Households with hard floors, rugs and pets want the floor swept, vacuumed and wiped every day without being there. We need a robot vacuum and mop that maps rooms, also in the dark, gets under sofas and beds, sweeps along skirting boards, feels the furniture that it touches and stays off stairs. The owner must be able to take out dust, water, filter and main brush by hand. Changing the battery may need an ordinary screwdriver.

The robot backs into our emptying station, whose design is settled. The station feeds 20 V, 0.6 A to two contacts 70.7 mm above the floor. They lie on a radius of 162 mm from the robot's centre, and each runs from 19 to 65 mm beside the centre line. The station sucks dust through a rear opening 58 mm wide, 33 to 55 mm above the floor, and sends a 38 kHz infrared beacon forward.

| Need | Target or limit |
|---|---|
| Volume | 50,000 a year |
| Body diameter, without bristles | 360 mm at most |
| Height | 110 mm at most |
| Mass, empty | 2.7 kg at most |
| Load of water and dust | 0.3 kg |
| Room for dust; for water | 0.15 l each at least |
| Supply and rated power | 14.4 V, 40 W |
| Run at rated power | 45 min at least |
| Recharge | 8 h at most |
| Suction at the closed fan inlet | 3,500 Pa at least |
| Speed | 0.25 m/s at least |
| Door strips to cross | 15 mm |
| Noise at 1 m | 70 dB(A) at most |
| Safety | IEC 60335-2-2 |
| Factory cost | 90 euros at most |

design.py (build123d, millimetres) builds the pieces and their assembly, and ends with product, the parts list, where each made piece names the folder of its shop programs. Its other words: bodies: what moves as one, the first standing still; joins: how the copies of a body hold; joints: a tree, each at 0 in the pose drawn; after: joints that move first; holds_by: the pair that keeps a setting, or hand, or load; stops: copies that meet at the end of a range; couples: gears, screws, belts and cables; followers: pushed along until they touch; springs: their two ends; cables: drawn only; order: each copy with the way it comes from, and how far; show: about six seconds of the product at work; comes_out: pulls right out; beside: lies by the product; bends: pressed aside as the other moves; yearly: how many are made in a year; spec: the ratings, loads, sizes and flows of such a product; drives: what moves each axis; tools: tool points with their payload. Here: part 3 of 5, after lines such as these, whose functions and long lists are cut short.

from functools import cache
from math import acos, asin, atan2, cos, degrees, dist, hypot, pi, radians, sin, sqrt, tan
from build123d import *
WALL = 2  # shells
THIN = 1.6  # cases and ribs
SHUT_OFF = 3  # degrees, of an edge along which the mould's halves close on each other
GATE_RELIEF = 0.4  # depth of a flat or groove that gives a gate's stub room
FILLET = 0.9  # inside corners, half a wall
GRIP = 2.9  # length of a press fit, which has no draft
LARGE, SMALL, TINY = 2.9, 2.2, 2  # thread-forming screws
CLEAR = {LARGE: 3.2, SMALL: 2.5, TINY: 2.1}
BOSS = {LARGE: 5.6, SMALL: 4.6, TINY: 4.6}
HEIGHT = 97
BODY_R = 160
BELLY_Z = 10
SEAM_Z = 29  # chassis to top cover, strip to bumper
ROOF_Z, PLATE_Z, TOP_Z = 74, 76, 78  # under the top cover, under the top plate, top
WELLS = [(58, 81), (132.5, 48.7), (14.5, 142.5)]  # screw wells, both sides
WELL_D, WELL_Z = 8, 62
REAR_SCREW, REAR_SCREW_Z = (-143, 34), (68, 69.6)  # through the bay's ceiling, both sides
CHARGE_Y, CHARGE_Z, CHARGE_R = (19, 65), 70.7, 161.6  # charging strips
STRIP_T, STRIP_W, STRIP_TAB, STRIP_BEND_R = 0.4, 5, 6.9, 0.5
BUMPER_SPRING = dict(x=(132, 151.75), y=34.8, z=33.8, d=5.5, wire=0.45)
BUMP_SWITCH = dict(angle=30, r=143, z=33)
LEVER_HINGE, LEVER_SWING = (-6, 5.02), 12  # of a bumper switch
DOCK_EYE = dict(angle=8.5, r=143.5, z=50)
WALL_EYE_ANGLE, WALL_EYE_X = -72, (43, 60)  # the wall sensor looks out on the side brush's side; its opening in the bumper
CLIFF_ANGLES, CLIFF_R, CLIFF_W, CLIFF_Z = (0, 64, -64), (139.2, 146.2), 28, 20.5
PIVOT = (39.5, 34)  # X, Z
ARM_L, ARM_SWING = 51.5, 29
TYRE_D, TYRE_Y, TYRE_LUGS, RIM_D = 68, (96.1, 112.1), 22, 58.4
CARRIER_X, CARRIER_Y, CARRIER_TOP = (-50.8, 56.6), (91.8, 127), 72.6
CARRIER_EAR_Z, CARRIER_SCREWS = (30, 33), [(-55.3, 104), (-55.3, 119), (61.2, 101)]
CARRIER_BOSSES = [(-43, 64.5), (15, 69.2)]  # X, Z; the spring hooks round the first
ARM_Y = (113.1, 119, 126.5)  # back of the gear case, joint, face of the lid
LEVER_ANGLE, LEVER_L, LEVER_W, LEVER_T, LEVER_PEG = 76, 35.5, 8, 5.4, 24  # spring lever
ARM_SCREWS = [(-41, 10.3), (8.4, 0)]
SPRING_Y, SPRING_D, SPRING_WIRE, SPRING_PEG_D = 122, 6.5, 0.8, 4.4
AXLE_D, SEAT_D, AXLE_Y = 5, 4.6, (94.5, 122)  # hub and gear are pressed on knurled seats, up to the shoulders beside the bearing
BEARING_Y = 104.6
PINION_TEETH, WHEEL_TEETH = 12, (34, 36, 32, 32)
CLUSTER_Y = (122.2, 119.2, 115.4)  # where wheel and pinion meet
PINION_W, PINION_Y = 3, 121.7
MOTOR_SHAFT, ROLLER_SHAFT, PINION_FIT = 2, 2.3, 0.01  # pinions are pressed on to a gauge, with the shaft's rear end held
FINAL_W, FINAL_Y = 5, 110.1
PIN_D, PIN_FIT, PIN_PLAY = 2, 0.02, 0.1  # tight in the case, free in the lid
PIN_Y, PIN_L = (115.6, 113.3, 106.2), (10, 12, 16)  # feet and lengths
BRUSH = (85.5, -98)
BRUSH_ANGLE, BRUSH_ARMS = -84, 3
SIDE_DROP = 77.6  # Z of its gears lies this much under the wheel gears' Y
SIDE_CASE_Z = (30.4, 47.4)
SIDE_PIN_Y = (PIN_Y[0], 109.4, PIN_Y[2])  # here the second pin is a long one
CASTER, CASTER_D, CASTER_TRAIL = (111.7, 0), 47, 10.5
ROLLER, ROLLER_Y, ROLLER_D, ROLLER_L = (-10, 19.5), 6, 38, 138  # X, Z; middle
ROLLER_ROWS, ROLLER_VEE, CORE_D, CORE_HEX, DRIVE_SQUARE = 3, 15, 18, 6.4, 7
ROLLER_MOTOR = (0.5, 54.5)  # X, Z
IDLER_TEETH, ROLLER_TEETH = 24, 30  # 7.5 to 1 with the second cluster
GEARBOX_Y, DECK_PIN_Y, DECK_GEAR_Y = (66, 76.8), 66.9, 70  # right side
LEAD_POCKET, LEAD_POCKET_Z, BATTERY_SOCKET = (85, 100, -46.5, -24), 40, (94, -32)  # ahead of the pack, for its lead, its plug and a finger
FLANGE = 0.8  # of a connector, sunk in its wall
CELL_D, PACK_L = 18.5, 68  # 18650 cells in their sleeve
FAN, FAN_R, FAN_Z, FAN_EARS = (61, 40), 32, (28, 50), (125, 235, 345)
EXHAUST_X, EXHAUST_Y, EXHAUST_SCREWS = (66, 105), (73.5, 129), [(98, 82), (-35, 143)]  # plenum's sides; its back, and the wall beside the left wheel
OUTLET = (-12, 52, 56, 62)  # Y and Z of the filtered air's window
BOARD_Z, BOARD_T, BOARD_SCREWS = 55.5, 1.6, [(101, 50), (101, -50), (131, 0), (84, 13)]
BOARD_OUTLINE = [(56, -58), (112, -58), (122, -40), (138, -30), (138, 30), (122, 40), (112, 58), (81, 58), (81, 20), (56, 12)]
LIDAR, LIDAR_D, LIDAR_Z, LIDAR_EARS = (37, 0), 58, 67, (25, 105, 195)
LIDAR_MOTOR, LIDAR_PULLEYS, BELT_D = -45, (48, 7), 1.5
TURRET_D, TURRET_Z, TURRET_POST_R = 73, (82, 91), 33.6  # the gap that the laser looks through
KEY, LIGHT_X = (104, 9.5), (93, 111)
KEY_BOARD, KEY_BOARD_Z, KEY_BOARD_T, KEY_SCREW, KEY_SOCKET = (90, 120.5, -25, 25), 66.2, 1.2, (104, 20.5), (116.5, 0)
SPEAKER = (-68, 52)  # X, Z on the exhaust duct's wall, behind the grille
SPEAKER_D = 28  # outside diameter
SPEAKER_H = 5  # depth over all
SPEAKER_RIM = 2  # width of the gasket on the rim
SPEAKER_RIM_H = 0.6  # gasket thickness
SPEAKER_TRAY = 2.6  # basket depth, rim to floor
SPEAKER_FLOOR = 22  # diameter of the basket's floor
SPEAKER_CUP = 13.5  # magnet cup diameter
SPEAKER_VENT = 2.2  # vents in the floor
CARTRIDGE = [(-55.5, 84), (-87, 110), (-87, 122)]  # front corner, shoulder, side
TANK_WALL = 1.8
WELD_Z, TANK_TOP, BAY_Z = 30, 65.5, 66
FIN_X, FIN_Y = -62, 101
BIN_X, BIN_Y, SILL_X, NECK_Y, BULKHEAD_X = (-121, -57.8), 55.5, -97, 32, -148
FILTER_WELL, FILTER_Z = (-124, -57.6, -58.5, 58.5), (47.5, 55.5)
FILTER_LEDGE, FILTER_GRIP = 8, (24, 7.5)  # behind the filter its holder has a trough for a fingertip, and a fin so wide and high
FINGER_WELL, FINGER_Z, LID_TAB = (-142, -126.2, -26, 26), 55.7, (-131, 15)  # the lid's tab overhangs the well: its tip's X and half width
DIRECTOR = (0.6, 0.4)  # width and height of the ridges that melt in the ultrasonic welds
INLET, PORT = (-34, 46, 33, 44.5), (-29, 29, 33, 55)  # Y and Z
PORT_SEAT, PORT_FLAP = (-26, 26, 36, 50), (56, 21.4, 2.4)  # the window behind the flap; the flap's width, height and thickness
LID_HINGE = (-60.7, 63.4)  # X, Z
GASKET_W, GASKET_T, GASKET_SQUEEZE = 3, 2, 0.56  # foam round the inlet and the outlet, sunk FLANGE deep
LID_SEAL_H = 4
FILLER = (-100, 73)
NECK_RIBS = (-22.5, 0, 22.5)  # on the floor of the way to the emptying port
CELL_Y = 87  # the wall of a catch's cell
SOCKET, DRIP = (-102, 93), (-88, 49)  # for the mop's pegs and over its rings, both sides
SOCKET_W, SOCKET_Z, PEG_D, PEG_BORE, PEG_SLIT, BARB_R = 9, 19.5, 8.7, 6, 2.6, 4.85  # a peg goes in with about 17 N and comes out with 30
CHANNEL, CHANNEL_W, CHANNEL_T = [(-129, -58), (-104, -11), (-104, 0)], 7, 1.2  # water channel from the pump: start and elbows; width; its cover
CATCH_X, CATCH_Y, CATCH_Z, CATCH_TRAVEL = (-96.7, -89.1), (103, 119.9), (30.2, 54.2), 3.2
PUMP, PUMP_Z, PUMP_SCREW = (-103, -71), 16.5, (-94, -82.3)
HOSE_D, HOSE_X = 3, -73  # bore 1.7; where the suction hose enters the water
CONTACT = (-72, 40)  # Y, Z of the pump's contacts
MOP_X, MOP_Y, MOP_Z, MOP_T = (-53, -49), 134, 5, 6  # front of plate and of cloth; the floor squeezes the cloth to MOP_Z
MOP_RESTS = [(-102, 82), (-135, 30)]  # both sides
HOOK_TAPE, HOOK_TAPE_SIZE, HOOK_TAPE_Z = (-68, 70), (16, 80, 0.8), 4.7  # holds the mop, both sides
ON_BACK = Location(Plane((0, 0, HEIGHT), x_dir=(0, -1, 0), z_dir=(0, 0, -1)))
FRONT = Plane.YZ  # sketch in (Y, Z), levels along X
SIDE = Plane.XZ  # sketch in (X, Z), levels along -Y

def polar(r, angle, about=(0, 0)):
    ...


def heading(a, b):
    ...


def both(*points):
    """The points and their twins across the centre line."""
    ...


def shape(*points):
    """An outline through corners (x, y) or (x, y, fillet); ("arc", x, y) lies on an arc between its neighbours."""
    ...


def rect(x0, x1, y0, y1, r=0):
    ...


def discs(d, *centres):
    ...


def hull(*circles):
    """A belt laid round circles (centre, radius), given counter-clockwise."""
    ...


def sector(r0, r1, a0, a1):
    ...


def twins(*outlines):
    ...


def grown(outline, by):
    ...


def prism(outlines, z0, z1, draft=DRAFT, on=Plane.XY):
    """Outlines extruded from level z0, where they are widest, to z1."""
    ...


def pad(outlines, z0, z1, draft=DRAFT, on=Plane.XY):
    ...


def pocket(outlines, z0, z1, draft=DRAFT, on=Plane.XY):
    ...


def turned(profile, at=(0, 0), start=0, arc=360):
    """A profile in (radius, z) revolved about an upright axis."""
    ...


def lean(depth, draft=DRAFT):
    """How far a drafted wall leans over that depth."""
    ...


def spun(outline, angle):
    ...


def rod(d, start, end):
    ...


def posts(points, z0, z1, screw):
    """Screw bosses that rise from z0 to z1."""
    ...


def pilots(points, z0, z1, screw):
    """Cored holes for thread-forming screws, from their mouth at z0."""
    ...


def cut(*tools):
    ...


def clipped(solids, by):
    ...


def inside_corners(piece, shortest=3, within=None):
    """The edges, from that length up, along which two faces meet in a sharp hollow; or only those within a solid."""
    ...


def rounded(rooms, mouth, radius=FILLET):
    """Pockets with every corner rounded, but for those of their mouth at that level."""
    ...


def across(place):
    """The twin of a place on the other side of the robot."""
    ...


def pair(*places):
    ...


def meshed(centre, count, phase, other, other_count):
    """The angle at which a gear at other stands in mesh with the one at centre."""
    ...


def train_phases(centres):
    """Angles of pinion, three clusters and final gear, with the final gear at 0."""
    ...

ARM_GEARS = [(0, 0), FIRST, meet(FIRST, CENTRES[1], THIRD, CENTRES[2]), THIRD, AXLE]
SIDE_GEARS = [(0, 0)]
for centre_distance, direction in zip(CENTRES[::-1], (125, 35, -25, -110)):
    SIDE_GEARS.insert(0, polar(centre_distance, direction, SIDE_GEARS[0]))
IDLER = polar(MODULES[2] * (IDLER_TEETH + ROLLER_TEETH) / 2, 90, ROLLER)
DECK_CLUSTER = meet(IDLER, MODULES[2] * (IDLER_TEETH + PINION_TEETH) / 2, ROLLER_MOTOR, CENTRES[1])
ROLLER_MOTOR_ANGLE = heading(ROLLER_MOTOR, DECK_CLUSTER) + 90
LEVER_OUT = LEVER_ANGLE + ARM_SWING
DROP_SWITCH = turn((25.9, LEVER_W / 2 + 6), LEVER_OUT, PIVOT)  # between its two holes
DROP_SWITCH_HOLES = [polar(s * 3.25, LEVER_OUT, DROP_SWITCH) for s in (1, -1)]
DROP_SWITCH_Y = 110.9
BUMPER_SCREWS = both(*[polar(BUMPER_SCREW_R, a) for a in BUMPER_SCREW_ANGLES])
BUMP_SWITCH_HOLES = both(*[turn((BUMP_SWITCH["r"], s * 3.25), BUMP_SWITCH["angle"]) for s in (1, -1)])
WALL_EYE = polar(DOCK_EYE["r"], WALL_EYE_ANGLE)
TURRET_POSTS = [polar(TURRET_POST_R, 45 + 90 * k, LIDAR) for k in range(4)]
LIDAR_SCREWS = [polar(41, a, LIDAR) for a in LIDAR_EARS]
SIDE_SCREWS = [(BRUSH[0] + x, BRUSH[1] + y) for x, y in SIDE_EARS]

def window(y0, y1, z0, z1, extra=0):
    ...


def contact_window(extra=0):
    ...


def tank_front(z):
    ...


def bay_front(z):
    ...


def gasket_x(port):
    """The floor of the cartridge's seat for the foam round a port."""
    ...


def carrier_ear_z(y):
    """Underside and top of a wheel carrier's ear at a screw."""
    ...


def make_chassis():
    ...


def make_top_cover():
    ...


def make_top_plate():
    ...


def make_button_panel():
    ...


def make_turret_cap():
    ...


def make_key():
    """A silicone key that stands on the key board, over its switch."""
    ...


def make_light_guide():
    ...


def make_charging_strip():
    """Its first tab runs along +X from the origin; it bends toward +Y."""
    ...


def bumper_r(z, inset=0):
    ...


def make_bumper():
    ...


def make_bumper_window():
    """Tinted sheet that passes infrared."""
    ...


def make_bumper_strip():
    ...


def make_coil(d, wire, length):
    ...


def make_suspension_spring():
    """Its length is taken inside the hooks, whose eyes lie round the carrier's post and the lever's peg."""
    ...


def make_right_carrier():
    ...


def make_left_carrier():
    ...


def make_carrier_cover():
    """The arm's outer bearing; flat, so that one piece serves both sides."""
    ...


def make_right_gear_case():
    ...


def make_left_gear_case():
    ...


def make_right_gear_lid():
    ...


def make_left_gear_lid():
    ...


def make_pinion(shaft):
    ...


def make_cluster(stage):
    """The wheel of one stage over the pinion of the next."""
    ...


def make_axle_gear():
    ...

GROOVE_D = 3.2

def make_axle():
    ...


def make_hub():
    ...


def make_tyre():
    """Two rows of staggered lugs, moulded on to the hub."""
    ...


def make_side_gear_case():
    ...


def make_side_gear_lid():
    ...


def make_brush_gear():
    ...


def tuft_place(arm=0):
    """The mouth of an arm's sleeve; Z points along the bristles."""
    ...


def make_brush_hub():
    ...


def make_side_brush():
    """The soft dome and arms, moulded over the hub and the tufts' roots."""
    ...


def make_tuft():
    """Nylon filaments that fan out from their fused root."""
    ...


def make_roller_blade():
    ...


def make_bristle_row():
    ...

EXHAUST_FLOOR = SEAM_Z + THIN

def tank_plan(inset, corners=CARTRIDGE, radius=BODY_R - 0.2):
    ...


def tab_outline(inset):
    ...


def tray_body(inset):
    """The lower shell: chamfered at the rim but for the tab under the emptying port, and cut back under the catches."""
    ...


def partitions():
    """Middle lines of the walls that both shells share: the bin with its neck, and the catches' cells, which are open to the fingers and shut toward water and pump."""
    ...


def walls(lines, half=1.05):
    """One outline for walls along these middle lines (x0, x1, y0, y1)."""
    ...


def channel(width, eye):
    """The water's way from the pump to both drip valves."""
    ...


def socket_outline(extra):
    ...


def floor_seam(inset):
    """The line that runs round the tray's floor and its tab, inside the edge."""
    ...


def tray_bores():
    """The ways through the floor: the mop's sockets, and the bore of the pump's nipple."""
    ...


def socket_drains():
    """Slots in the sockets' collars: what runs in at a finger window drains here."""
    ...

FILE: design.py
def make_tank_tray():
    floor, y, sill = BELLY_Z + TANK_WALL, BIN_Y + 0.9, SILL_X + 0.9
    (ridge, melt), seat = DIRECTOR, BELLY_Z + CHANNEL_T + DIRECTOR[1]
    lines = partitions() + [(BIN_X[0] - 0.9, sill, y, y), (BIN_X[0] - 0.9, CARTRIDGE[0][0], -y, -y), (sill, sill, -y, y)]
    rim = [(tank_plan(TANK_WALL / 2 + way * ridge / 2) + tab_outline(TANK_WALL / 2 + way * ridge / 2)).face() for way in (-1, 1)]
    with BuildPart() as tray:
        add(tray_body(0))
        pad([tank_plan(0), twins(shape((FIN_X, 86), (FIN_X, FIN_Y - 2), (FIN_X - 2, FIN_Y), (FIN_X - 18, FIN_Y)))], WELD_Z, WELD_Z - WALL)
        cut(tray_body(TANK_WALL))
        add(clipped(prism(walls(lines), floor - 0.5, WELD_Z), tray_body(0.9)))
        fillet([e for e in inside_corners(tray.part, within=tray_body(0.9)) if abs(e.center().X - CARTRIDGE[1][0]) > 0.5], FILLET)
        add(clipped(prism(socket_outline(1.7), floor - 0.5, SOCKET_Z), tray_body(0.9)))
        pad((rim[0] - rim[1]) + (walls(lines, ridge / 2) & rim[0]), WELD_Z, WELD_Z + melt, 30)  # energy directors, drawn into the shell that they melt into
        for rib in [line for s in (1, -1) for line in ((-80, -80, s * 98, s * 108), (-150, -140, s * 66, s * 66))]:  # locate the shell for the weld
            add(clipped(prism(walls([rib]), floor - 0.5, WELD_Z), tray_body(0.9)))
            pad(walls([rib], 0.8) & tank_plan(TANK_WALL + 0.1), WELD_Z, WELD_Z + 1.5, 3)
        pocket(rect(HOSE_X - 4, HOSE_X + 4, -y - 2, -y + 2), WELD_Z + 1, PUMP_Z - 3.5)  # the hose seal's notch
        pad([rect(BULKHEAD_X, BIN_X[0], rib - 0.6, rib + 0.6) for rib in NECK_RIBS], floor - 0.5, floor + 3, 0)
        pad(channel(CHANNEL_W + 2.6, 11.6), floor - 0.5, seat + 2.6, 0)
        add(prism(discs(2.5, CHANNEL[0]), seat + 2, PUMP_Z + 2) + posts([PUMP_SCREW], floor - 0.5, PUMP_Z + 2, SMALL))
        pocket(floor_seam(0.1) - floor_seam(0.9), BELLY_Z, BELLY_Z + 0.3, 0)
        cut(tray_bores())
        pocket(socket_outline(0.9), BELLY_Z, BELLY_Z + 1.2, 35)
        cut(socket_drains())
        pocket(channel(CHANNEL_W, 9), BELLY_Z, seat, 0)
        pocket(channel(2.6, 4.6), seat, seat + 1.3, 0)
        cut(pilots([PUMP_SCREW], PUMP_Z + 2, floor, SMALL))
    return tray.part


def make_channel_cover():
    """It stands on its energy director, and sinks by that in the weld."""
    seat, (ridge, melt) = BELLY_Z + CHANNEL_T, DIRECTOR
    with BuildPart() as cover:
        pad(channel(CHANNEL_W - 0.4, 8.6) - rect(-BODY_R, CHANNEL[0][0] - (CHANNEL_W - 0.4) / 2 + GATE_RELIEF, -80, 0), BELLY_Z, seat, 0)
        pad(channel(CHANNEL_W - 1.4, 7.8) - channel(CHANNEL_W - 1.4 - 2 * ridge, 7.8 - 2 * ridge), seat, seat + melt, 30)
        pocket(discs(5.6, *both(DRIP)), BELLY_Z, seat, 0)
    return cover.part


def make_drip_valve():
    """A soft plug with a metering hole in its nipple."""
    with BuildPart() as valve:
        pad(discs(6.2), 0, CHANNEL_T, 0)
        pocket(discs(4.2)[0] - discs(2.4)[0], 0, 0.5, 0)
        pocket(discs(0.8), 0, CHANNEL_T, 0)
    return valve.part


def shell_side_cores():
    x, z = LID_HINGE
    front, y = CARTRIDGE[0][0] - 3.2, FILTER_WELL[3]
    fingers = [window(*sorted((s * 100, s * 117)), 35, 54) for s in (1, -1)]
    rim = prism(discs(2 * BODY_R - 6), 0, HEIGHT, 0)
    w = GASKET_W + 0.1
    seats = [(rect(INLET[0] - w, INLET[1] + w, WELD_Z, INLET[3] + w), gasket_x(INLET)), (rect(OUTLET[0] - w, OUTLET[1] + w, OUTLET[2] - w, TANK_TOP + 1), gasket_x(OUTLET)),
             (contact_window(1.1), tank_front(CONTACT[1]) - FLANGE)]
    return {"+X": prism([window(*INLET), window(*OUTLET), contact_window()], front, -30, 0, FRONT) + [s for seat, level in seats for s in prism(seat, level, -30, 0, FRONT)],
            "-X": prism(window(*PORT), BULKHEAD_X - 2, -190, 0, FRONT) + prism(window(*PORT_SEAT), BULKHEAD_X + 1.5, BULKHEAD_X - 2, 0, FRONT)
            + [s for f in prism(fingers, -100, -190, 0, FRONT) for s in (f - rim).solids()],
            "+Y": [rod(1.46, (x, y, z), (x, y + 6, z))] + prism(discs(3, (x, z)), -y - 5.5, -150, 0, SIDE),
            "-Y": [rod(1.46, (x, -y, z), (x, -y - 6, z))] + prism(discs(3, (x, z)), y + 5.5, 150, 0, SIDE)}


def bin_pocket():
    top, sill = FILTER_Z[0] + 1, WELD_Z + WALL
    return rounded(prism(rect(*BIN_X, -BIN_Y, BIN_Y, 2), top, sill), top, 0.5) + prism(rect(BIN_X[0] + 0.8, SILL_X, 0.8 - BIN_Y, BIN_Y - 0.8, 1.2), sill, WELD_Z - 1, 0)


def neck_opening():
    """From the bin to the way to the emptying port."""
    return prism(rect(BIN_X[0] - 4, BIN_X[0] + 1.5, -NECK_Y + 0.2, NECK_Y - 0.2), WELD_Z, FILTER_Z[0] - TANK_WALL, SHUT_OFF)


def filler_outline(extra):
    return hull((FILLER, 9 + extra), ((FILLER[0] + 17, FILLER[1] + 6), 5 + extra))


def hook_notches():
    return prism(twins(rect(CATCH_X[1] - 3.9, CATCH_X[1] + 0.1, 118, 150)), WELD_Z, CATCH_Z[1] - 0.6)


def make_tank_shell():
    roof, (x0, x1, y0, y1), (hx, hz) = TANK_TOP - TANK_WALL, FILTER_WELL, LID_HINGE
    well = rect(*FINGER_WELL, 1.5)
    with BuildPart() as shell:
        pad(tank_plan(0), WELD_Z, TANK_TOP)
        pad(tab_outline(0), WELD_Z, WELD_Z + THIN)
        pocket(tank_plan(TANK_WALL), WELD_Z, roof)
        c0, c1 = CATCH_X
        inside = prism(tank_plan(0.9), WELD_Z, TANK_TOP)[0]
        dividers = (prism(walls(partitions()), roof + 0.5, WELD_Z)
                    + prism(rect(x0 - 2.4, x1 + 6, y0 - 2.4, y1 + 2.4, 3), roof + 0.5, FILTER_Z[0] - TANK_WALL)
                    + prism(rect(BIN_X[0] - 1.8, x1 + 3, -BIN_Y - 1.9, BIN_Y + 1.9), FILTER_Z[0] - 1, WELD_Z)
                    + prism(grown(well, 1.8), roof + 0.5, FINGER_Z - TANK_WALL))
        for solid in clipped(dividers, inside):
            add(solid)
        fillet([e for e in inside_corners(shell.part, within=inside) if abs(e.center().X - c1) > 0.6 or abs(e.center().Y) < CELL_Y + 3], FILLET)  # the catches slide along the sharp ones
        hanging = (prism(filler_outline(1.8), roof + 0.5, roof - 1.5) + prism(discs(17.4, FILLER), roof, roof - 5)
                   + prism(twins(rect(hx - 3.6, hx + 6, y1, 92)), roof + 0.5, hz - 3.3)
                   + prism(twins(rect(c0 - 2.2, c0 - 0.1, CATCH_Y[0] + 4, 122), rect(c0, c1 + 1.5, CATCH_Y[0] - CATCH_TRAVEL - 1.9, CATCH_Y[0] - CATCH_TRAVEL + 0.2)), roof + 0.5, WELD_Z + 4)
                   + prism(twins(rect(c0 - 1, c1 + 1.5, 111, 112.6)), roof + 0.5, CATCH_Z[1] + 0.2))
        for solid in clipped(hanging, inside):
            add(solid)
        roots = [e for e in inside_corners(shell.part, 6, inside) if abs(e.center().Y) > CELL_Y + 3 and e.center().X < c1 + 0.6]  # of the catches' guides
        fillet([e for e in roots if e.center().X < (c1 if e.center().Z > CATCH_Z[1] else c0 - 1) or e.length > 20 and abs(e.center().Y) < CATCH_Y[0] - CATCH_TRAVEL - 1], FILLET)
        fillet(inside_corners(shell.part, 10, inside).filter_by_position(Axis.X, hx - 3.7, hx - 3.4), FILLET)  # behind the hinge's bosses
        pocket(rect(x0 - 1, x1, y0 - 1, y1 + 1, 2), TANK_TOP, roof, 0)
        cut(rounded(prism(rect(*FILTER_WELL, 2), roof, FILTER_Z[0]), roof))
        pocket(twins(rect(hx - 2.4, x1, y1 - 3, y1 + 0.2)), TANK_TOP, hz - 2.4, 0)
        cut(bin_pocket())
        cut(neck_opening())
        cut(rounded(prism(well, TANK_TOP, FINGER_Z), TANK_TOP))
        pocket(rect(x0 - 5, x0, -LID_TAB[1] - 0.5, LID_TAB[1] + 0.5), TANK_TOP, roof, 0)
        pocket(filler_outline(0), TANK_TOP, TANK_TOP - 1.5, 0)
        pocket(discs(14, FILLER), TANK_TOP, roof - 6)
        cut(hook_notches())
        cut(*shell_side_cores().values())
    return shell.part


def lid_side_cores():
    x, z = LID_HINGE
    y = FILTER_WELL[3]
    return {way: [rod(1.7, (x, s * (y - 5.5), z), (x, s * y, z))] + prism(rect(x - 2.1, x + 2.1, z - 2.1, z + 2.1), -s * (y - 0.2), -s * 90, 0, SIDE) for way, s in (("+Y", 1), ("-Y", -1))}


def make_dust_lid():
    (x0, _, y0, y1), (x, z) = FILTER_WELL, LID_HINGE
    roof = TANK_TOP - TANK_WALL
    with BuildPart() as lid:
        pad([rect(x0 - 0.8, x - 3, y0 - 0.8, y1 + 0.8, 1.8), rect(x - 5, x, y0 + 0.2, y1 - 0.2), rect(LID_TAB[0], x0 + 2, -LID_TAB[1], LID_TAB[1], 2)], roof, TANK_TOP, 0)
        add(rod(2 * (TANK_TOP - z) - 0.1, (x, y0 + 0.2, z), (x, y1 - 0.2, z)))
        fillet(inside_corners(lid.part).filter_by_position(Axis.Z, z, roof + 0.1), FILLET)
        pad(lid_band(2.2, 3.6), roof, roof - GRIP, 0)  # backs the seal
        fillet(inside_corners(lid.part, 10, prism(rect(x0 + 3, x, y0 + 3, y1 - 3), roof - GRIP, roof, 0)[0]), FILLET)
        pad(twins(rect(x0 + 6, x - 8, y1 - 3.6, y1 - 2.2)), roof - GRIP, FILTER_Z[1] + 0.1)  # hold the filter down
        cut(*lid_side_cores().values())
    return lid.part


def lid_band(outer, inner):
    """A band along the rear and both sides of the filter well, between two insets."""
    x0, _, _, y = FILTER_WELL
    end = LID_HINGE[0] - 3
    outside = shape((end, y - outer), (x0 + outer, y - outer, max(2 - outer, 0)), (x0 + outer, outer - y, max(2 - outer, 0)), (end, outer - y))
    return (outside - rect(x0 + inner, end + 1, inner - y, y - inner)).face()


def make_lid_seal():
    """Foam that the well's wall squeezes from 3 to 2.2; its friction keeps the lid shut."""
    with BuildPart() as foam:
        pad(lid_band(-0.8, 2.2), 0, LID_SEAL_H, 0)
    return foam.part


def make_hinge_seal():
    """Foam on the well's front wall, which the lid's knuckle squeezes from 1.5 to 1."""
    with BuildPart() as foam:
        pad(rect(FILTER_WELL[2] + 2, FILTER_WELL[3] - 2, 0, GASKET_W), 0, 1.5, 0)
    return foam.part


def make_port_gasket(port):
    with BuildPart() as foam:
        pad(window(*port, GASKET_W) - window(*port), 0, GASKET_T, 0)
    return foam.part


def filter_outline(inset):
    x0, *others = FILTER_WELL
    return grown(rect(x0 + FILTER_LEDGE, *others), -inset)


def make_filter_holder():
    """A soft frame round the filter, with a thin lip that folds against the well's wall, and a fin to pull it out by."""
    z0, z1 = FILTER_Z
    x0, x1, y0, y1 = FILTER_WELL
    well, front, (width, height) = rect(*FILTER_WELL, 2), x0 + FILTER_LEDGE, FILTER_GRIP
    with BuildPart() as holder:
        pad(grown(well, -1.1), z1, z0)
        pad(grown(well, 0.2), z1, z1 - 0.7, 0)
        pocket(filter_outline(2.7), z1, z0 + 1.4)
        pocket(rect(x0 + 2.7, front + 1, y0 + 2.7, y1 - 2.7, 1), z1, z0 + 1.4)
        pad(shape((-width / 2, z1), (width / 2, z1), (width / 2 - 1, z1 + height, 3), (1 - width / 2, z1 + height, 3)), front + 1.1, front + 2.6, 0, FRONT)
        pocket([rect(front + 5, x1 - 5, y - 16.5, y + 16.5, 2) for y in (-36, 0, 36)], z0, z1, 0)
    return holder.part


def make_filter():
    """Pleated HEPA paper in a glued edge."""
    x0, x1, y0, y1 = FILTER_WELL
    z0, z1, pleats = FILTER_Z[0] + 1.4, FILTER_Z[1], 26
    pitch = (y1 - y0 - 8) / pleats
    with BuildPart() as hepa:
        pad(filter_outline(2.6), z0, z1, 0)
        for level, way, start in ((z1, -1, 0.5), (z0, 1, 1)):
            folds = [y0 + 4 + pitch * (k + start) for k in range(pleats - (way > 0))]
            pocket([shape((y - 1.7, level), (y + 1.7, level), (y, level + way * 5.6)) for y in folds], x0 + FILTER_LEDGE + 4, x1 - 4, 0, FRONT)
    return hepa.part


def make_fill_cap():
    with BuildPart() as cap:
        pad(filler_outline(-0.2), TANK_TOP - 1.5, TANK_TOP, 0)
        pad(discs(14.5, FILLER), TANK_TOP - 1.5, TANK_TOP - 6.5)
        pocket(discs(10.6, FILLER), TANK_TOP, TANK_TOP - 5, 2)
        pocket(discs(0.8, FILLER), TANK_TOP - 5, TANK_TOP - 6.5, 0)  # lets air in as the pump draws water
    return cap.part


def make_catch():
    """Sketches in (X, Z) about its middle height, levels along its travel."""
    (x0, x1), (y0, y1), half = CATCH_X, CATCH_Y, (CATCH_Z[1] - CATCH_Z[0]) / 2
    x = (x0 + x1) / 2
    with BuildPart() as catch:
        pad(rect(x0, x1, -half, half, 1), y0, y1)
        pad(rect(x0 - 16, x0 + 1, -half + 3, half - 3, 1.5), y0, y0 + WALL, 0)  # blade for the finger
        hook = prism(rect(x1 - 3.5, x1 - 0.2, -half + 1, half - 1), y1, y1 + 4.7)
        add(clipped(hook, prism(shape((x1, y1), (x1, y1 + 1.7), (x1 - 3, y1 + 4.7), (x0, y1 + 4.7), (x0, y1)), -20, 20, 0, Plane.XZ)[0]))
        pocket([discs(4.8, (x, 0)), twins(rect(x0 + 1.5, x1 - 1.5, 3.8, half - 1.5, 0.6))], y0, y1 - 1.9)
    return catch.part


def make_inlet_flap():
    half = (INLET[1] - INLET[0]) / 2 + 2
    with BuildPart() as flap:
        pad(rect(-half, half, -7.3, 7.3, 1.5), 0, 0.6, 0)
    return flap.part


def make_port_flap():
    """A stiff panel, which the fan's 4 kPa bend 0.3 into its window, on a thin hinge; it hangs along +Y from its glued edge."""
    width, height, thick = PORT_FLAP
    with BuildPart() as flap:
        pad(rect(-width / 2, width / 2, 0, height, 1.5), 0, 0.8, 0)
        pad(rect(-width / 2, width / 2, PORT[3] - PORT_SEAT[3] - 2, height, 1.5), 0.8, thick, 3)
    return flap.part


def make_hose_seal():
    """Squeezed into the notch between the pump's dry cell and the water, and round the hose; sketches in (X, Z)."""
    x0, x1, z0, top = HOSE_X - 4.4, HOSE_X + 4.4, PUMP_Z - 3.5, WELD_Z + 1.2
    with BuildPart() as seal:
        pad(shape((x0, top), (x0 + lean(top - z0), z0 - 0.4), (x1 - lean(top - z0), z0 - 0.4), (x1, top)), -1.5, 1.5, 0)
        for side in (1, -1):  # lips astride the wall
            pad(rect(x0 - 0.5, x1 + 0.5, z0 - 0.9, WELD_Z), side * 1.08, side * 1.9, 0)
        pocket(discs(HOSE_D - 0.4, (HOSE_X, PUMP_Z)), -2, 2, 0)
    return seal.part


def mop_outline(extra, front):
    r, y = BODY_R + extra, MOP_Y + extra
    x = -sqrt(r * r - y * y)
    return shape((front, y, 6), (x, y), ("arc", -r, 0), (x, -y), (front, -y, 6))


def hook_tape_outline(extra):
    x, y = HOOK_TAPE_SIZE[0] / 2 + extra, HOOK_TAPE_SIZE[1] / 2 + extra
    return rect(-x, x, -y, y, 2 + extra)


def make_hook_tape():
    with BuildPart() as tape:
        pad(hook_tape_outline(0), 0, HOOK_TAPE_SIZE[2], 0)
    return tape.part


def peg_windows(peg, top):
    """Under a peg's barbs, up to that level, for the tapered steel that forms them."""
    stem = shape((0, MOP_Z), (BARB_R - 0.85, MOP_Z), (BARB_R - 0.7, SOCKET_Z - 0.2), (3.5, SOCKET_Z + 4), (0, SOCKET_Z + 4))
    fins = prism([Pos(*peg) * sector(2.5, BARB_R + 1.2, a - 35, a + 35) for a in (0, 180)], MOP_Z, top, SHUT_OFF)
    return [(fin - turned(stem, peg, 90)).solid() for fin in fins]


def make_mop_plate():
    top, r, neck, tip = MOP_Z + WALL, PEG_D / 2, SOCKET_Z - 0.2, SOCKET_Z + 3
    barb = shape((r - 1, neck), (BARB_R - 0.5, neck), (BARB_R, neck + 0.6), (BARB_R, neck + 0.9), (r - 0.55, tip), (r - 1, tip))
    with BuildPart() as plate:
        pad(mop_outline(0, MOP_X[0]), MOP_Z, top + 1.4, 1)
        pocket(mop_outline(-THIN, MOP_X[0] - THIN), top + 1.4, top, 0)
        pad([discs(16, *both(DRIP)), twins([rect(x - 3, x + 3, y - 0.7, y + 0.7) for x, y in MOP_RESTS])], top, BELLY_Z, 0)  # these bear on the tray's floor
        pocket(discs(12.4, *both(DRIP)), BELLY_Z, top, 0)
        pocket(discs(8, *both(DRIP)), MOP_Z, top, 0)
        pocket(twins(Pos(*HOOK_TAPE) * hook_tape_outline(0.3)), MOP_Z, HOOK_TAPE_Z + HOOK_TAPE_SIZE[2], 0)

        # Pegs, slit to the root; their barbs snap over the collars of the cartridge's sockets
        add([turned(shape((0, top), (r, top), (r - lean(neck - top + 0.8), neck + 0.8), (r - 0.6, tip), (0, tip)), peg) for peg in both(SOCKET)])
        for peg in both(SOCKET):
            add(clipped(peg_windows(peg, tip + 0.5), turned(barb, peg, 90)))
            cut(peg_windows(peg, neck))
        pocket(discs(PEG_BORE, *both(SOCKET)), tip, top)
        pocket([rect(x - PEG_SLIT / 2, x + PEG_SLIT / 2, y - 6, y + 6) for x, y in both(SOCKET)], tip, top)
    return plate.part


def make_mop():
    with BuildPart() as cloth:
        pad(mop_outline(1, MOP_X[1]), 0, MOP_T, 0)
    return cloth.part


# ---------------------------------------------------------------- bought parts
def make_screw(d, length, head, height, tapping=True):
    """A pan head with a cross recess; the shank points to -Z."""
    r, tip = d / 2, (0.8 * d, 0.1 * d) if tapping else (0.12 * d, 0.38 * d)
    with BuildPart() as screw:
        with BuildSketch(Plane.XZ):
            add(shape((0, -length), (tip[1], -length), (r, tip[0] - length), (r, 0), (head / 2, 0), (head / 2, 0.55 * height), (0.32 * head, height), (0, height)))
        revolve(axis=Axis.Z)
        pocket([rect(-0.27 * head, 0.27 * head, -0.06 * head, 0.06 * head), rect(-0.06 * head, 0.06 * head, -0.27 * head, 0.27 * head)], height, 0.45 * height, 0)
    return screw.part


@cache
def make_tapping_screw(d, length):
    return make_screw(d, length, 1.9 * d, 0.83 * d)


def make_countersunk_screw(d, length, head):
    """Its top lies on Z = 0."""
    with BuildPart() as screw:
        with BuildSketch(Plane.XZ):
            add(shape((0, -length), (0.1 * d, -length), (d / 2, 0.8 * d - length), (d / 2, (d - head) / 2 - 0.3), (head / 2, -0.3), (head / 2, 0), (0, 0)))
        revolve(axis=Axis.Z)
        pocket([rect(-1, 1, -0.22, 0.22), rect(-0.22, 0.22, -1, 1)], 0, -0.8, 0)
    return screw.part


@cache
def make_dowel(d, length):
    with BuildPart() as dowel:
        pad(discs(d), 0, length, 0)
        chamfer(dowel.edges().filter_by(GeomType.CIRCLE), d / 10)
    return dowel.part


def make_ring(bore, outside, width):
    with BuildPart() as ring:
        pad(discs(outside)[0] - discs(bore)[0], 0, width, 0)
    return ring.part


def make_e_clip(groove, outside, thickness):
    with BuildPart() as clip:
        pad(discs(outside)[0] - discs(groove)[0] - rect(-outside, 0, -0.42 * groove, 0.42 * groove), 0, thickness, 0)
    return clip.part


def make_motor(d, length, boss, shaft, screw, spacing, encoder=False):
    """A brushed motor's can, its face on Z = 0; with an encoder, a Hall board and its socket sit on the tail."""
    with BuildPart() as motor:
        pad(discs(d), 0, 4 - length, 0)
        fillet(motor.edges().group_by(Axis.Z)[-1], 0.8)
        pad(discs(d - 1), 4 - length, -length, 0)
        pad(discs(boss), 0, 1.5, 0)
        pocket(discs(screw, (spacing / 2, 0), (-spacing / 2, 0)), 0, -3, 0)
        if encoder:
            pad(discs(d - 0.4), -length, -length - 1.2, 0)
            pad([rect(7.5, 11, -4.5, 4.5), rect(-10, -7.5, -2, 2)], -length - 1.2, -length - 5, 0)
        else:
            pad([rect(s * 0.33 * d - 0.25, s * 0.33 * d + 0.25, -1.2, 1.2) for s in (1, -1)], -length, -length - 3, 0)
        pocket(discs(shaft + 0.06), 2, -length - 2 if encoder else -4, 0)
    return motor.part


def make_rotor(shaft, reach, tail=3.9, magnet=False):
    with BuildPart() as rotor:
        pad(discs(shaft), -tail, reach, 0)
        chamfer(rotor.edges().group_by(Axis.Z)[-1], 0.2)
        if magnet:
            pad(discs(13), -tail, 3 - tail, 0)
    return rotor.part


def make_microswitch():
    """13 x 6 case with its holes along Y, 6.5 apart on X; its plunger points to +Z."""
    with BuildPart() as switch:
        pad(rect(-6.4, 6.4, -2.9, 2.9), -1.8, 5, 0)
        pocket(rect(0.4, 3.2, -1.7, 1.7), 5, 2, 0)
        pad([rect(x - 0.45, x + 0.45, -0.3, 0.3) for x in (-5.1, 0, 5.1)], -1.8, -4.3, 0)
        cut([rod(CLEAR[TINY], (x, -3, 0), (x, 3, 0)) for x in (3.25, -3.25)])
    return switch.part


def make_switch_plunger():
    """A drop switch's plunger, pressed home by the wheel's lever."""
    with BuildPart() as plunger:
        pad(rect(0.45, 3.15, -1.65, 1.65), 2, 6, 0)
    return plunger.part


def make_switch_lever():
    """The lever and plunger of a bumper switch; its tip lies on the bumper."""
    (x, z), tip = LEVER_HINGE, 10
    reach = sqrt(bumper_r(BUMP_SWITCH["z"] + 4.5, WALL) ** 2 - tip ** 2) - BUMP_SWITCH["r"]
    with BuildPart() as lever:
        pad(shape((x, z), (x + 0.3, z + 0.8), (1.2, 7.3), (1.2, 4.5), (2.6, 4.5), (2.6, 7.5), (3.2, 7.6), (tip + 0.2, reach - 0.2), (tip, reach), (3, 7.9), (x, z + 1.1)), -1.6, 1.6, 0, SIDE)
    return lever.part


def make_antenna():
    with BuildPart() as antenna:
        pad(rect(-5, 5, -20, 20, 1), 0, 0.8, 0)
    return antenna.part


def make_cliff_sensor():
    """Infrared emitter and receiver behind two windows, with a barb at each end; X is its distance from the robot's axis."""
    (r0, r1), half, z = CLIFF_R, CLIFF_W / 2 - 0.1, CLIFF_Z + 0.6
    with BuildPart() as sensor:
        pad(rect(r0 + 0.1, r1 - 0.1, -half, half, 1.6), z, SEAM_Z + 6, 0)
        pad(rect(r0 + 0.1, r1 - 0.1, -half - 1.8, half + 1.8), SEAM_Z, SEAM_Z + 1.5, 0)
        pad([shape(*[(s * y, h) for y, h in ((half - 1, z), (half, z), (half + 0.55, z + 1.1), (half + 0.55, z + 1.35), (half - 1, z + 1.35))]) for s in (1, -1)], r0 + 2, r1 - 2, 0, FRONT)
        pocket(twins(rect(r0 + 1, r1 - 1, 1.5, half - 1.6, 0.8)), z, z + 1.2, 0)
        pad(discs(3.4, *both(((r0 + r1) / 2, 6.5))), z + 1.2, z + 0.3, 15)
        pad(rect(r0 + 1.5, r1 - 1.5, -4, 4), SEAM_Z + 6, SEAM_Z + 9, 0)  # socket
    return sensor.part


def make_dock_eye():
    with BuildPart() as eye:
        pad(rect(-2.6, 5, -2.6, 2.6, 1), 0, THIN, 0)
        pad(rect(3.2, 10.5, -4.5, 4.5, 1), 0, 9, 0)
        pocket(rect(-3, 3, 2, 7.5, 1), 10.5, 7, 0, FRONT)
        pocket(discs(CLEAR[SMALL]), 0, THIN, 0)
    return eye.part


def make_wall_sensor():
    """Infrared emitter and receiver side by side, on an ear like a dock receiver's."""
    with BuildPart() as sensor:
        pad(rect(-2.6, 5, -2.6, 2.6, 1), 0, THIN, 0)
        pad(rect(3.2, 10.5, -4.5, 4.5, 1), 0, 9, 0)
        pocket(discs(3.2, (-2.1, 4.8), (2.1, 4.8)), 10.5, 7, 0, FRONT)
        pocket(discs(CLEAR[SMALL]), 0, THIN, 0)
    return sensor.part


def make_battery():
    """Four 18650 cells, two by two, and their protection board in one sleeve."""
    with BuildPart() as pack:
        pad(rect(-CELL_D, CELL_D, 0, 2 * CELL_D, CELL_D / 2 - 0.2), -PACK_L / 2, PACK_L / 2, 0, FRONT)
    return pack.part


def make_battery_plug():
    """On the pack's lead; what stands out of the socket is its grip."""
    with BuildPart() as housing:
        pad(rect(-5.02, 5.02, -2.52, 2.52), 0, 5, 0)
        pad(rect(-5.6, 5.6, -3.2, 3.2, 0.6), 0, -10, 0)
    return housing.part


def make_battery_socket():
    """Sits in the ceiling of the lead's pocket, so that the pack unplugs through the hatch; its face is Z = 0."""
    with BuildPart() as socket:
        pad(rect(-7, 7, -5, 5), 0, FLANGE, 0)
        pad(rect(-6.04, 6.04, -4.04, 4.04), FLANGE, 8, 0)
        pocket(rect(-5, 5, -2.5, 2.5), 0, 5, 0)
    return socket.part


def fan_scroll(inset):
    r = FAN_R - inset
    return discs(2 * r)[0] + rect(11 + inset, r - 0.2, 0, 36 + inset)


def make_fan_housing():
    """Scroll with its inlet on top and its outlet toward +Y; the brushless motor and its driver hang under it."""
    z0, z1 = FAN_Z
    ears = [polar(FAN_R + 5, a) for a in FAN_EARS]
    with BuildPart() as fan:
        pad(fan_scroll(0), z0, z1, 0)
        pad([hull((ear, 3.6), (polar(FAN_R - 4, a), 6)) for ear, a in zip(ears, FAN_EARS)], z0, z0 + WALL, 0)
        pad(discs(30), z0, z0 - 12, 0)
        pad(rect(12, 22, -5, 5), z0, z0 - 5, 0)  # socket
        pocket(fan_scroll(1.5), z0 + 1.5, z1 - 1.5, 0)
        pocket(discs(24), z1 - 2, z1, 0)
        pocket(discs(CLEAR[LARGE], *ears), z0, z0 + WALL, 0)
        pocket(discs(3.06), z0 - 10, z0 + 2, 0)
    return fan.part


def make_fan_impeller():
    z0, z1 = FAN_Z[0] + 6, FAN_Z[1] - 2
    blade = shape(polar(11, 0), ("arc", *polar(19, -28)), polar(26, -62), polar(26, -59), ("arc", *polar(19.6, -26)), polar(11.6, 3))
    with BuildPart() as impeller:
        pad(discs(3), FAN_Z[0] - 9.9, z0, 0)
        pad(discs(53), z0, z0 + 1.2, 0)
        pad(discs(9), z0, z0 + 7, 15)
        pad([spun(blade, 40 * k) for k in range(9)], z0 + 1.2, z1 - 1, 0)
        pad(discs(53)[0] - discs(24)[0], z1 - 1, z1, 0)
    return impeller.part


def make_lidar_base():
    """Base with the fixed coil, the optical link and the bearing's hub; the motor hangs beside it."""
    z, motor = LIDAR_Z, (0, LIDAR_MOTOR)
    ears = [(x - LIDAR[0], y) for x, y in LIDAR_SCREWS]
    with BuildPart() as base:
        pad([hull(((0, 0), 35), (motor, 13)), [hull((ear, 3.4), (polar(30, heading((0, 0), ear)), 6)) for ear in ears]], z, z + WALL, 0)
        pad(discs(24.4, motor), z, z - 12.3, 0)
        pad(discs(30), z + WALL, z + 10, 0)
        pad(rect(14, 24, -5, 5), z, z - 3.5, 0)  # socket
        pocket(discs(CLEAR[SMALL], *ears), z, z + WALL, 0)
        pocket(discs(2.06, motor), z + WALL, z - 8, 0)
    return base.part


def pulley_profile(d, bore, z):
    r = d / 2
    return [(bore, z - 1.3), (r + 0.6, z - 1.3), (r + 0.6, z - 0.9), (r, z - 0.8), (r, z + 0.8), (r + 0.6, z + 0.9), (r + 0.6, z + 1.3)]


BELT_Z = LIDAR_Z + WALL + 1.5


def make_lidar_head():
    r, top = LIDAR_D / 2, HEIGHT - 3.5
    with BuildPart() as head:
        with BuildSketch(Plane.XZ):
            add(shape(*pulley_profile(LIDAR_PULLEYS[0], 15.05, BELT_Z), (r, ROOF_Z + 1), (r, top, 1.5), (0, top), (0, LIDAR_Z + 10.1), (15.05, LIDAR_Z + 10.1)))
        revolve(axis=Axis.Z)
        cut([rod(d, (r - 9, y, sum(TURRET_Z) / 2), (r + 1, y, sum(TURRET_Z) / 2)) for d, y in ((5, 11), (8, -10))])  # laser and lens
    return head.part


def make_lidar_pulley():
    with BuildPart() as pulley:
        with BuildSketch(Plane.XZ):
            add(shape((0, LIDAR_Z - 7.9), (1, LIDAR_Z - 7.9), *pulley_profile(LIDAR_PULLEYS[1], 1, BELT_Z), (0, BELT_Z + 1.3)))
        revolve(axis=Axis.Z)
    return pulley.part


def make_lidar_belt():
    loop = [hull(((0, 0), LIDAR_PULLEYS[0] / 2 + t), ((0, LIDAR_MOTOR), LIDAR_PULLEYS[1] / 2 + t)) for t in (BELT_D, 0)]
    with BuildPart() as belt:
        pad(loop[0] - loop[1], BELT_Z - BELT_D / 2, BELT_Z + BELT_D / 2, 0)
    return belt.part


def make_speaker_basket():
    a, b, g = SPEAKER_D / 2 - SPEAKER_RIM - 0.8, SPEAKER_FLOOR / 2, -SPEAKER_RIM_H
    with BuildPart() as basket:
        with BuildSketch(Plane.XZ):  # 0.5 mm sheet, pressed to a tray with a flat rim
            with BuildLine():
                Polyline((0, -SPEAKER_TRAY), (b, -SPEAKER_TRAY), (a, g), (SPEAKER_D / 2, g), (SPEAKER_D / 2, g - 0.5), (a + 0.5, g - 0.5), (b + 0.4, -SPEAKER_TRAY - 0.5), (0, -SPEAKER_TRAY - 0.5), close=True)
            make_face()
        revolve(axis=Axis.Z)
        with PolarLocations((SPEAKER_CUP + SPEAKER_FLOOR) / 4, 6):
            Cylinder(SPEAKER_VENT / 2, 100, mode=Mode.SUBTRACT)
        with Locations((0, 0, -SPEAKER_H)):
            Cylinder(SPEAKER_CUP / 2, SPEAKER_H - SPEAKER_TRAY, align=(Align.CENTER, Align.CENTER, Align.MIN))  # the magnet in its cup
        fillet(basket.edges().group_by(Axis.Z)[0], 0.5)
    return basket.part


def make_speaker_cone():
    a, g, c = SPEAKER_D / 2 - SPEAKER_RIM, -SPEAKER_RIM_H, SPEAKER_CUP * 0.36
    roll, low = 0.07 * SPEAKER_D, -SPEAKER_TRAY + 0.6
    with BuildPart() as cone:
        with BuildSketch(Plane.XZ):  # rim, roll, cone and dome: one curve drawn twice, 0.25 mm apart
            with BuildLine():
                for up in (0, 0.25):
                    Line((a - 0.02, g + up), (a - 0.8, g + up))
                    ThreePointArc((a - 0.8, g + up), (a - 0.8 - roll / 2, g + up + 0.1 * roll), (a - 0.8 - roll, g + up))
                    Line((a - 0.8 - roll, g + up), (c, low + up))
                    ThreePointArc((c, low + up), (c / 2, low + up + 0.19 * c), (0, low + up + 0.25 * c))
                Line((a - 0.02, g), (a - 0.02, g + 0.25))
                Line((0, low + 0.25 * c), (0, low + 0.25 * c + 0.25))
            make_face()
        revolve(axis=Axis.Z)
    return cone.part


def make_speaker_gasket():
    with BuildPart() as gasket:
        Cylinder(SPEAKER_D / 2, SPEAKER_RIM_H, align=(Align.CENTER, Align.CENTER, Align.MAX))
        Cylinder(SPEAKER_D / 2 - SPEAKER_RIM, SPEAKER_RIM_H, align=(Align.CENTER, Align.CENTER, Align.MAX), mode=Mode.SUBTRACT)
    return gasket.part


def make_speaker_terminals():
    wide = (SPEAKER_FLOOR - SPEAKER_CUP) / 2 - 0.6
    with BuildPart() as terminals:
        with Locations((0, -(SPEAKER_FLOOR + SPEAKER_CUP) / 4, -SPEAKER_TRAY - 0.5)):
            Box(SPEAKER_CUP * 0.38, wide, 0.6, align=(Align.CENTER, Align.CENTER, Align.MAX))
        with Locations((-SPEAKER_CUP * 0.1, -(SPEAKER_FLOOR + SPEAKER_CUP) / 4, -SPEAKER_TRAY - 1.1), (SPEAKER_CUP * 0.1, -(SPEAKER_FLOOR + SPEAKER_CUP) / 4, -SPEAKER_TRAY - 1.1)):
            Cylinder(min(wide, SPEAKER_CUP * 0.2) * 0.4, 0.2, align=(Align.CENTER, Align.CENTER, Align.MAX))  # solder
    return terminals.part


def make_pump():
    """Motor and diaphragm head along X, with two barbs and an ear for its screw."""
    screw = (PUMP_SCREW[0] - PUMP[0], PUMP_SCREW[1] - PUMP[1])
    with BuildPart() as pump:
        pad(rect(-7.5, 7.5, -4, 9, 2), 2, 14, 0, FRONT)
        pad(discs(12, (0, 2.5)), -13, 2, 0, FRONT)
        pad(discs(2, (4, 0), (-4, 0)), 14, 18, 0, FRONT)
        pad(hull((screw, 2.8), ((screw[0], -6), 2.9)), 2, 2 + THIN, 0)
        pocket(discs(CLEAR[SMALL], screw), 2, 4, 0)
    return pump.part


def make_contact_block(pins):
    """Two gilt pads, or two spring pins that are drawn pressed on them; its face is Z = 0, and the pins' force seats its flange."""
    with BuildPart() as block:
        pad(rect(-7, 7, -4, 4), 0, -FLANGE, 0)
        pad(rect(-6.04, 6.04, -3.04, 3.04), -FLANGE, -3, 0)
        pad(discs(1.5, (-3, 0), (3, 0)), -3, -5, 0)
        if pins:
            pad(discs(1.5, (-3, 0), (3, 0)), 0, pins, 0)
    return block.part


def make_main_board():
    with BuildPart() as board:
        pad(shape(*BOARD_OUTLINE), 0, BOARD_T, 0)
        pocket(discs(3.2, *BOARD_SCREWS), 0, BOARD_T, 0)
    return board.part


def make_key_board():
    with BuildPart() as board:
        pad(rect(*KEY_BOARD), 0, KEY_BOARD_T, 0)
        pocket(discs(2.7, *both(KEY_SCREW)), 0, KEY_BOARD_T, 0)
    return board.part


# ---------------------------------------------------------------- places, in the robot's frame; of a pair the right one comes first
RIGHT = Location(SIDE)
FLIP = Rot(180, 0, 0)
ARM = RIGHT * Location((*PIVOT, 0), (0, 0, ARM_SWING))
ARM_PHASES, SIDE_PHASES = train_phases(ARM_GEARS), train_phases(SIDE_GEARS)
SIDE_BOX = Pos(*BRUSH, 0)

IDLER_PHASE = meshed(ROLLER, ROLLER_TEETH, 0, IDLER, IDLER_TEETH)
DECK_CLUSTER_PHASE = meshed(IDLER, IDLER_TEETH, IDLER_PHASE, DECK_CLUSTER, PINION_TEETH)
ROLLER_PINION_PHASE = meshed(DECK_CLUSTER, WHEEL_TEETH[1], DECK_CLUSTER_PHASE, ROLLER_MOTOR, PINION_TEETH)
ROLLER_END = ROLLER_Y + ROLLER_L / 2
LEVER_END = polar(LEVER_PEG, LEVER_OUT, PIVOT)
SPRING_WAY = heading(CARRIER_BOSSES[0], LEVER_END)
SPRING_ENDS = polar(-BOSS[SMALL] / 2, SPRING_WAY, CARRIER_BOSSES[0]), polar(SPRING_PEG_D / 2, SPRING_WAY, LEVER_END)  # inside the hooks, behind post and peg
SPRING_L = dist(*SPRING_ENDS)
CATCH_SPRING = dict(x=sum(CATCH_X) / 2, y=(CATCH_Y[0] - CATCH_TRAVEL + 0.02, CATCH_Y[1] - 1.9), z=sum(CATCH_Z) / 2, d=4, wire=0.4)
BOARD_TOP = BOARD_Z + BOARD_T


def put(frame, point, level, angle=0):
    return frame * Location((*point, level), (0, 0, angle))


def flat(point, level, angle=0):
    return put(Location(), point, level, angle)


def arm_gear(k, level):
    return pair(put(ARM, ARM_GEARS[k], level, ARM_PHASES[k]))


def side_gear(k, level):
    return put(SIDE_BOX, SIDE_GEARS[k], level - SIDE_DROP, SIDE_PHASES[k])


def facing(origin, x, z):
    return Location(Plane(origin, x_dir=x, z_dir=z))


def strip_place(side):
    y = CHARGE_Y[0] + 0.05
    x = STRIP_TAB - sqrt((CHARGE_R + 0.02 - STRIP_BEND_R) ** 2 - (y + STRIP_T + STRIP_BEND_R) ** 2)
    return facing((x, side * y, CHARGE_Z), (-1, 0, 0), (0, 0, -side))


DROP_SWITCHES = pair(RIGHT * facing((*DROP_SWITCH, DROP_SWITCH_Y + 2.9), (*polar(1, LEVER_OUT), 0), (*polar(1, LEVER_OUT - 90), 0)))
BUMP_SWITCHES = pair(facing((*polar(BUMP_SWITCH["r"], -BUMP_SWITCH["angle"]), BUMP_SWITCH["z"] + 2.9), (*polar(1, -BUMP_SWITCH["angle"] - 90), 0), (*polar(1, -BUMP_SWITCH["angle"]), 0)))
DOCK_EYES = pair(flat(polar(DOCK_EYE["r"], -DOCK_EYE["angle"]), DOCK_EYE["z"], -DOCK_EYE["angle"]))
WHEEL_MOTORS = pair(put(ARM, (0, 0), ARM_Y[0], 90))
SIDE_MOTOR = put(SIDE_BOX, SIDE_GEARS[0], SIDE_CASE_Z[1] + THIN, -20) * FLIP
DECK_MOTOR = put(RIGHT, ROLLER_MOTOR, GEARBOX_Y[0], ROLLER_MOTOR_ANGLE)
ROLLER_MIDDLE = put(RIGHT, ROLLER, -ROLLER_Y)
ROLLER_LEFT = put(RIGHT, ROLLER, -ROLLER_END, 0) * Rot(0, 180, 0)
ROWS = [ROLLER_MIDDLE * Rot(0, 0, -60 + 180 / ROLLER_ROWS * k) * RIGHT.inverse() for k in range(2 * ROLLER_ROWS)]
BRUSH_PLACE = flat(BRUSH, 0, BRUSH_ANGLE)
SPEAKER_PLACE = facing((SPEAKER[0], EXHAUST_Y[1] + lean(SPEAKER[1] - EXHAUST_FLOOR), SPEAKER[1]), (1, 0, 0), (0, 1, -lean(1)))
WALL_SENSOR = flat(WALL_EYE, DOCK_EYE["z"], WALL_EYE_ANGLE)
BATTERY_PLUG = flat(BATTERY_SOCKET, LEAD_POCKET_Z, 90)
CASTER_AXLE = (CASTER[0] - CASTER_TRAIL, BELLY_Z)
TANK_FRONT, BAY_FRONT = tank_front(CONTACT[1]), bay_front(CONTACT[1])

if __name__ == "__main__":
    large, small, short = make_tapping_screw(LARGE, 9.5), make_tapping_screw(SMALL, 9.5), make_tapping_screw(SMALL, 6.5)
    clusters = [make_cluster(stage) for stage in range(3)]
    pinion, cliff, hub, tyre = make_pinion(MOTOR_SHAFT), make_cliff_sensor(), make_hub(), make_tyre()
    carrier_cover, axle_gear, tuft, blade, bristles, catch = make_carrier_cover(), make_axle_gear(), make_tuft(), make_roller_blade(), make_bristle_row(), make_catch()
    wheel_motor, wheel_rotor = make_motor(24.4, 30.8, 6.4, 2, 3, 17, encoder=True), make_rotor(2, 11.6, 35.6, magnet=True)
    strip, key, eye = make_charging_strip(), make_key(), make_dock_eye()
    assembly = Compound(children=[
        ON_BACK * make_chassis(),  # Chassis-1
        ON_BACK * make_top_cover(),  # Top cover-1
        ON_BACK * make_top_plate(),  # Top plate-1
        ON_BACK * make_button_panel(),  # Button panel-1
        ON_BACK * Pos(*LIDAR, 0) * make_turret_cap(),  # Turret cap-1
        ON_BACK * make_light_guide(),  # Light guide-1
        *[ON_BACK * flat(p, 0) * key for p in both(KEY)],  # Key
        ON_BACK * Pos(0, 0, KEY_BOARD_Z) * make_key_board(),  # Key board-1
        *[ON_BACK * flat(p, KEY_BOARD_Z) * FLIP * short for p in both(KEY_SCREW)],  # Key board screw
        *[ON_BACK * flat(p, ROOF_Z) * FLIP * make_tapping_screw(SMALL, 16) for p in TURRET_POSTS],  # Turret screw
        *[ON_BACK * flat(p, WELL_Z - WALL) * FLIP * make_tapping_screw(LARGE, 13) for p in both(*WELLS)],  # Cover screw
        *[ON_BACK * flat(p, REAR_SCREW_Z[0]) * FLIP * short for p in both(REAR_SCREW)],  # Rear screw
        *[ON_BACK * strip_place(side) * strip for side in (-1, 1)],  # Charging strip
        ON_BACK * Pos(*LIDAR, 0) * make_lidar_base(),  # Lidar base-1
        ON_BACK * Pos(*LIDAR, 0) * make_lidar_head(),  # Lidar head-1
        ON_BACK * Pos(LIDAR[0], LIDAR_MOTOR, 0) * make_lidar_pulley(),  # Lidar pulley-1
        ON_BACK * Pos(*LIDAR, 0) * make_lidar_belt(),  # Lidar belt-1
        *[ON_BACK * flat(p, LIDAR_Z) * FLIP * short for p in LIDAR_SCREWS],  # Lidar screw

        ON_BACK * make_bumper(),  # Bumper-1
        ON_BACK * make_bumper_window(),  # Bumper window-1
        ON_BACK * make_bumper_strip(),  # Bumper strip-1
        *[ON_BACK * flat(p, 26.4) * FLIP * small for p in BUMPER_SCREWS],  # Strip screw
        *[ON_BACK * facing((s["x"][0], side * s["y"], s["z"]), (0, 1, 0), (1, 0, 0)) * make_coil(s["d"], s["wire"], s["x"][1] - s["x"][0]) for s in [BUMPER_SPRING] for side in (-1, 1)],  # Bumper spring
        *[ON_BACK * p * make_microswitch() for p in BUMP_SWITCHES],  # Bumper switch
        *[ON_BACK * p * make_switch_lever() for p in BUMP_SWITCHES],  # Bumper switch lever
        *[ON_BACK * flat(p, BUMP_SWITCH["z"] + 5.8) * make_tapping_screw(TINY, 10) for p in BUMP_SWITCH_HOLES],  # Bumper switch screw
        *[ON_BACK * Rot(0, 0, a) * cliff for a in CLIFF_ANGLES],  # Cliff sensor
        *[ON_BACK * p * eye for p in DOCK_EYES],  # Dock receiver
        ON_BACK * WALL_SENSOR * make_wall_sensor(),  # Wall sensor-1
        *[ON_BACK * p * Pos(0, 0, THIN) * short for p in DOCK_EYES + [WALL_SENSOR]],  # Receiver screw

        ON_BACK * RIGHT * make_right_carrier(),  # Right carrier-1
        ON_BACK * across(RIGHT) * make_left_carrier(),  # Left carrier-1
        *[ON_BACK * put(RIGHT, (0, 0), side * (CARRIER_Y[1] + THIN / 2)) * carrier_cover for side in (1, -1)],  # Carrier cover
        *[ON_BACK * p * small for p in pair(*[put(RIGHT, b, CARRIER_Y[1] + THIN) for b in CARRIER_BOSSES])],  # Carrier cover screw
        *[ON_BACK * p * large for p in pair(*[flat((x, -y), carrier_ear_z(y)[1]) for x, y in CARRIER_SCREWS])],  # Carrier screw
        *[ON_BACK * p * make_microswitch() for p in DROP_SWITCHES],  # Drop switch
        *[ON_BACK * p * make_switch_plunger() for p in DROP_SWITCHES],  # Drop switch plunger
        *[ON_BACK * p * make_tapping_screw(TINY, 10) for p in pair(*[put(RIGHT, h, DROP_SWITCH_Y + 5.8) for h in DROP_SWITCH_HOLES])],  # Drop switch screw
        *[ON_BACK * p * make_suspension_spring() for p in pair(RIGHT * facing((*SPRING_ENDS[0], SPRING_Y), (0, 0, 1), (*polar(1, SPRING_WAY), 0)))],  # Suspension spring
        ON_BACK * ARM * make_right_gear_case(),  # Right gear case-1
        ON_BACK * across(ARM) * make_left_gear_case(),  # Left gear case-1
        ON_BACK * ARM * make_right_gear_lid(),  # Right gear lid-1
        ON_BACK * across(ARM) * make_left_gear_lid(),  # Left gear lid-1
        *[ON_BACK * p * short for p in pair(*[put(ARM, s, ARM_Y[1] + WALL) for s in ARM_SCREWS])],  # Gear lid screw
        *[ON_BACK * p * wheel_motor for p in WHEEL_MOTORS],  # Wheel motor
        *[ON_BACK * p * wheel_rotor for p in WHEEL_MOTORS],  # Wheel rotor
        *[ON_BACK * p * Pos(x, 0, THIN) * make_screw(3, 4, 5.6, 2.4, tapping=False) for p in WHEEL_MOTORS for x in (8.5, -8.5)],  # Wheel motor screw
        *[ON_BACK * p * pinion for p in arm_gear(0, PINION_Y) + [side_gear(0, PINION_Y)]],  # Pinion
        *[ON_BACK * p * clusters[0] for p in arm_gear(1, CLUSTER_Y[0]) + [side_gear(1, CLUSTER_Y[0])]],  # First cluster
        *[ON_BACK * p * clusters[1] for p in arm_gear(2, CLUSTER_Y[1]) + [side_gear(2, CLUSTER_Y[1]), put(RIGHT, DECK_CLUSTER, DECK_GEAR_Y + 3.9, DECK_CLUSTER_PHASE)]],  # Second cluster
        *[ON_BACK * p * clusters[2] for p in arm_gear(3, CLUSTER_Y[2]) + [side_gear(3, CLUSTER_Y[2])]],  # Third cluster
        *[ON_BACK * p * make_dowel(PIN_D, PIN_L[0]) for p in arm_gear(1, PIN_Y[0]) + [side_gear(1, SIDE_PIN_Y[0])]],  # Short gear pin
        *[ON_BACK * p * make_dowel(PIN_D, PIN_L[1]) for p in arm_gear(2, PIN_Y[1]) + [put(RIGHT, p, DECK_PIN_Y) for p in (DECK_CLUSTER, IDLER)]],  # Gear pin
        *[ON_BACK * p * make_dowel(PIN_D, PIN_L[2]) for p in arm_gear(3, PIN_Y[2]) + [side_gear(k, SIDE_PIN_Y[k - 1]) for k in (3, 2)]],  # Long gear pin
        *[ON_BACK * p * axle_gear for p in arm_gear(4, FINAL_Y)],  # Axle gear
        *[ON_BACK * p * make_axle() for p in arm_gear(4, AXLE_Y[0])],  # Axle
        *[ON_BACK * p * make_ring(5, 6.9, 5) for p in arm_gear(4, BEARING_Y)],  # Wheel bearing inner
        *[ON_BACK * p * make_ring(6.96, 11, 5) for p in arm_gear(4, BEARING_Y)],  # Wheel bearing outer
        *[ON_BACK * p * hub for p in arm_gear(4, 0)],  # Hub
        *[ON_BACK * p * tyre for p in arm_gear(4, sum(TYRE_Y) / 2)],  # Tyre
        *[ON_BACK * p * make_e_clip(GROOVE_D, 7, 0.6) for p in arm_gear(4, TYRE_Y[0] - 0.62)],  # Axle clip

        ON_BACK * SIDE_BOX * make_side_gear_case(),  # Side gear case-1
        ON_BACK * SIDE_BOX * make_side_gear_lid(),  # Side gear lid-1
        *[ON_BACK * flat(p, SIDE_CASE_Z[1] + THIN) * large for p in SIDE_SCREWS],  # Side gearbox screw
        ON_BACK * SIDE_MOTOR * make_motor(24.4, 18.4, 6.4, 2, 2, 17),  # Side motor-1
        ON_BACK * SIDE_MOTOR * make_rotor(2, 5),  # Side rotor-1
        *[ON_BACK * SIDE_MOTOR * Pos(x, 0, THIN) * make_screw(2, 4, 4, 1.6, tapping=False) for x in (8.5, -8.5)],  # Side motor screw
        ON_BACK * side_gear(4, FINAL_Y) * make_brush_gear(),  # Brush gear-1
        ON_BACK * BRUSH_PLACE * make_brush_hub(),  # Brush hub-1
        ON_BACK * BRUSH_PLACE * make_side_brush(),  # Side brush-1
        *[ON_BACK * BRUSH_PLACE * tuft_place(k) * tuft for k in range(BRUSH_ARMS)],  # Tuft
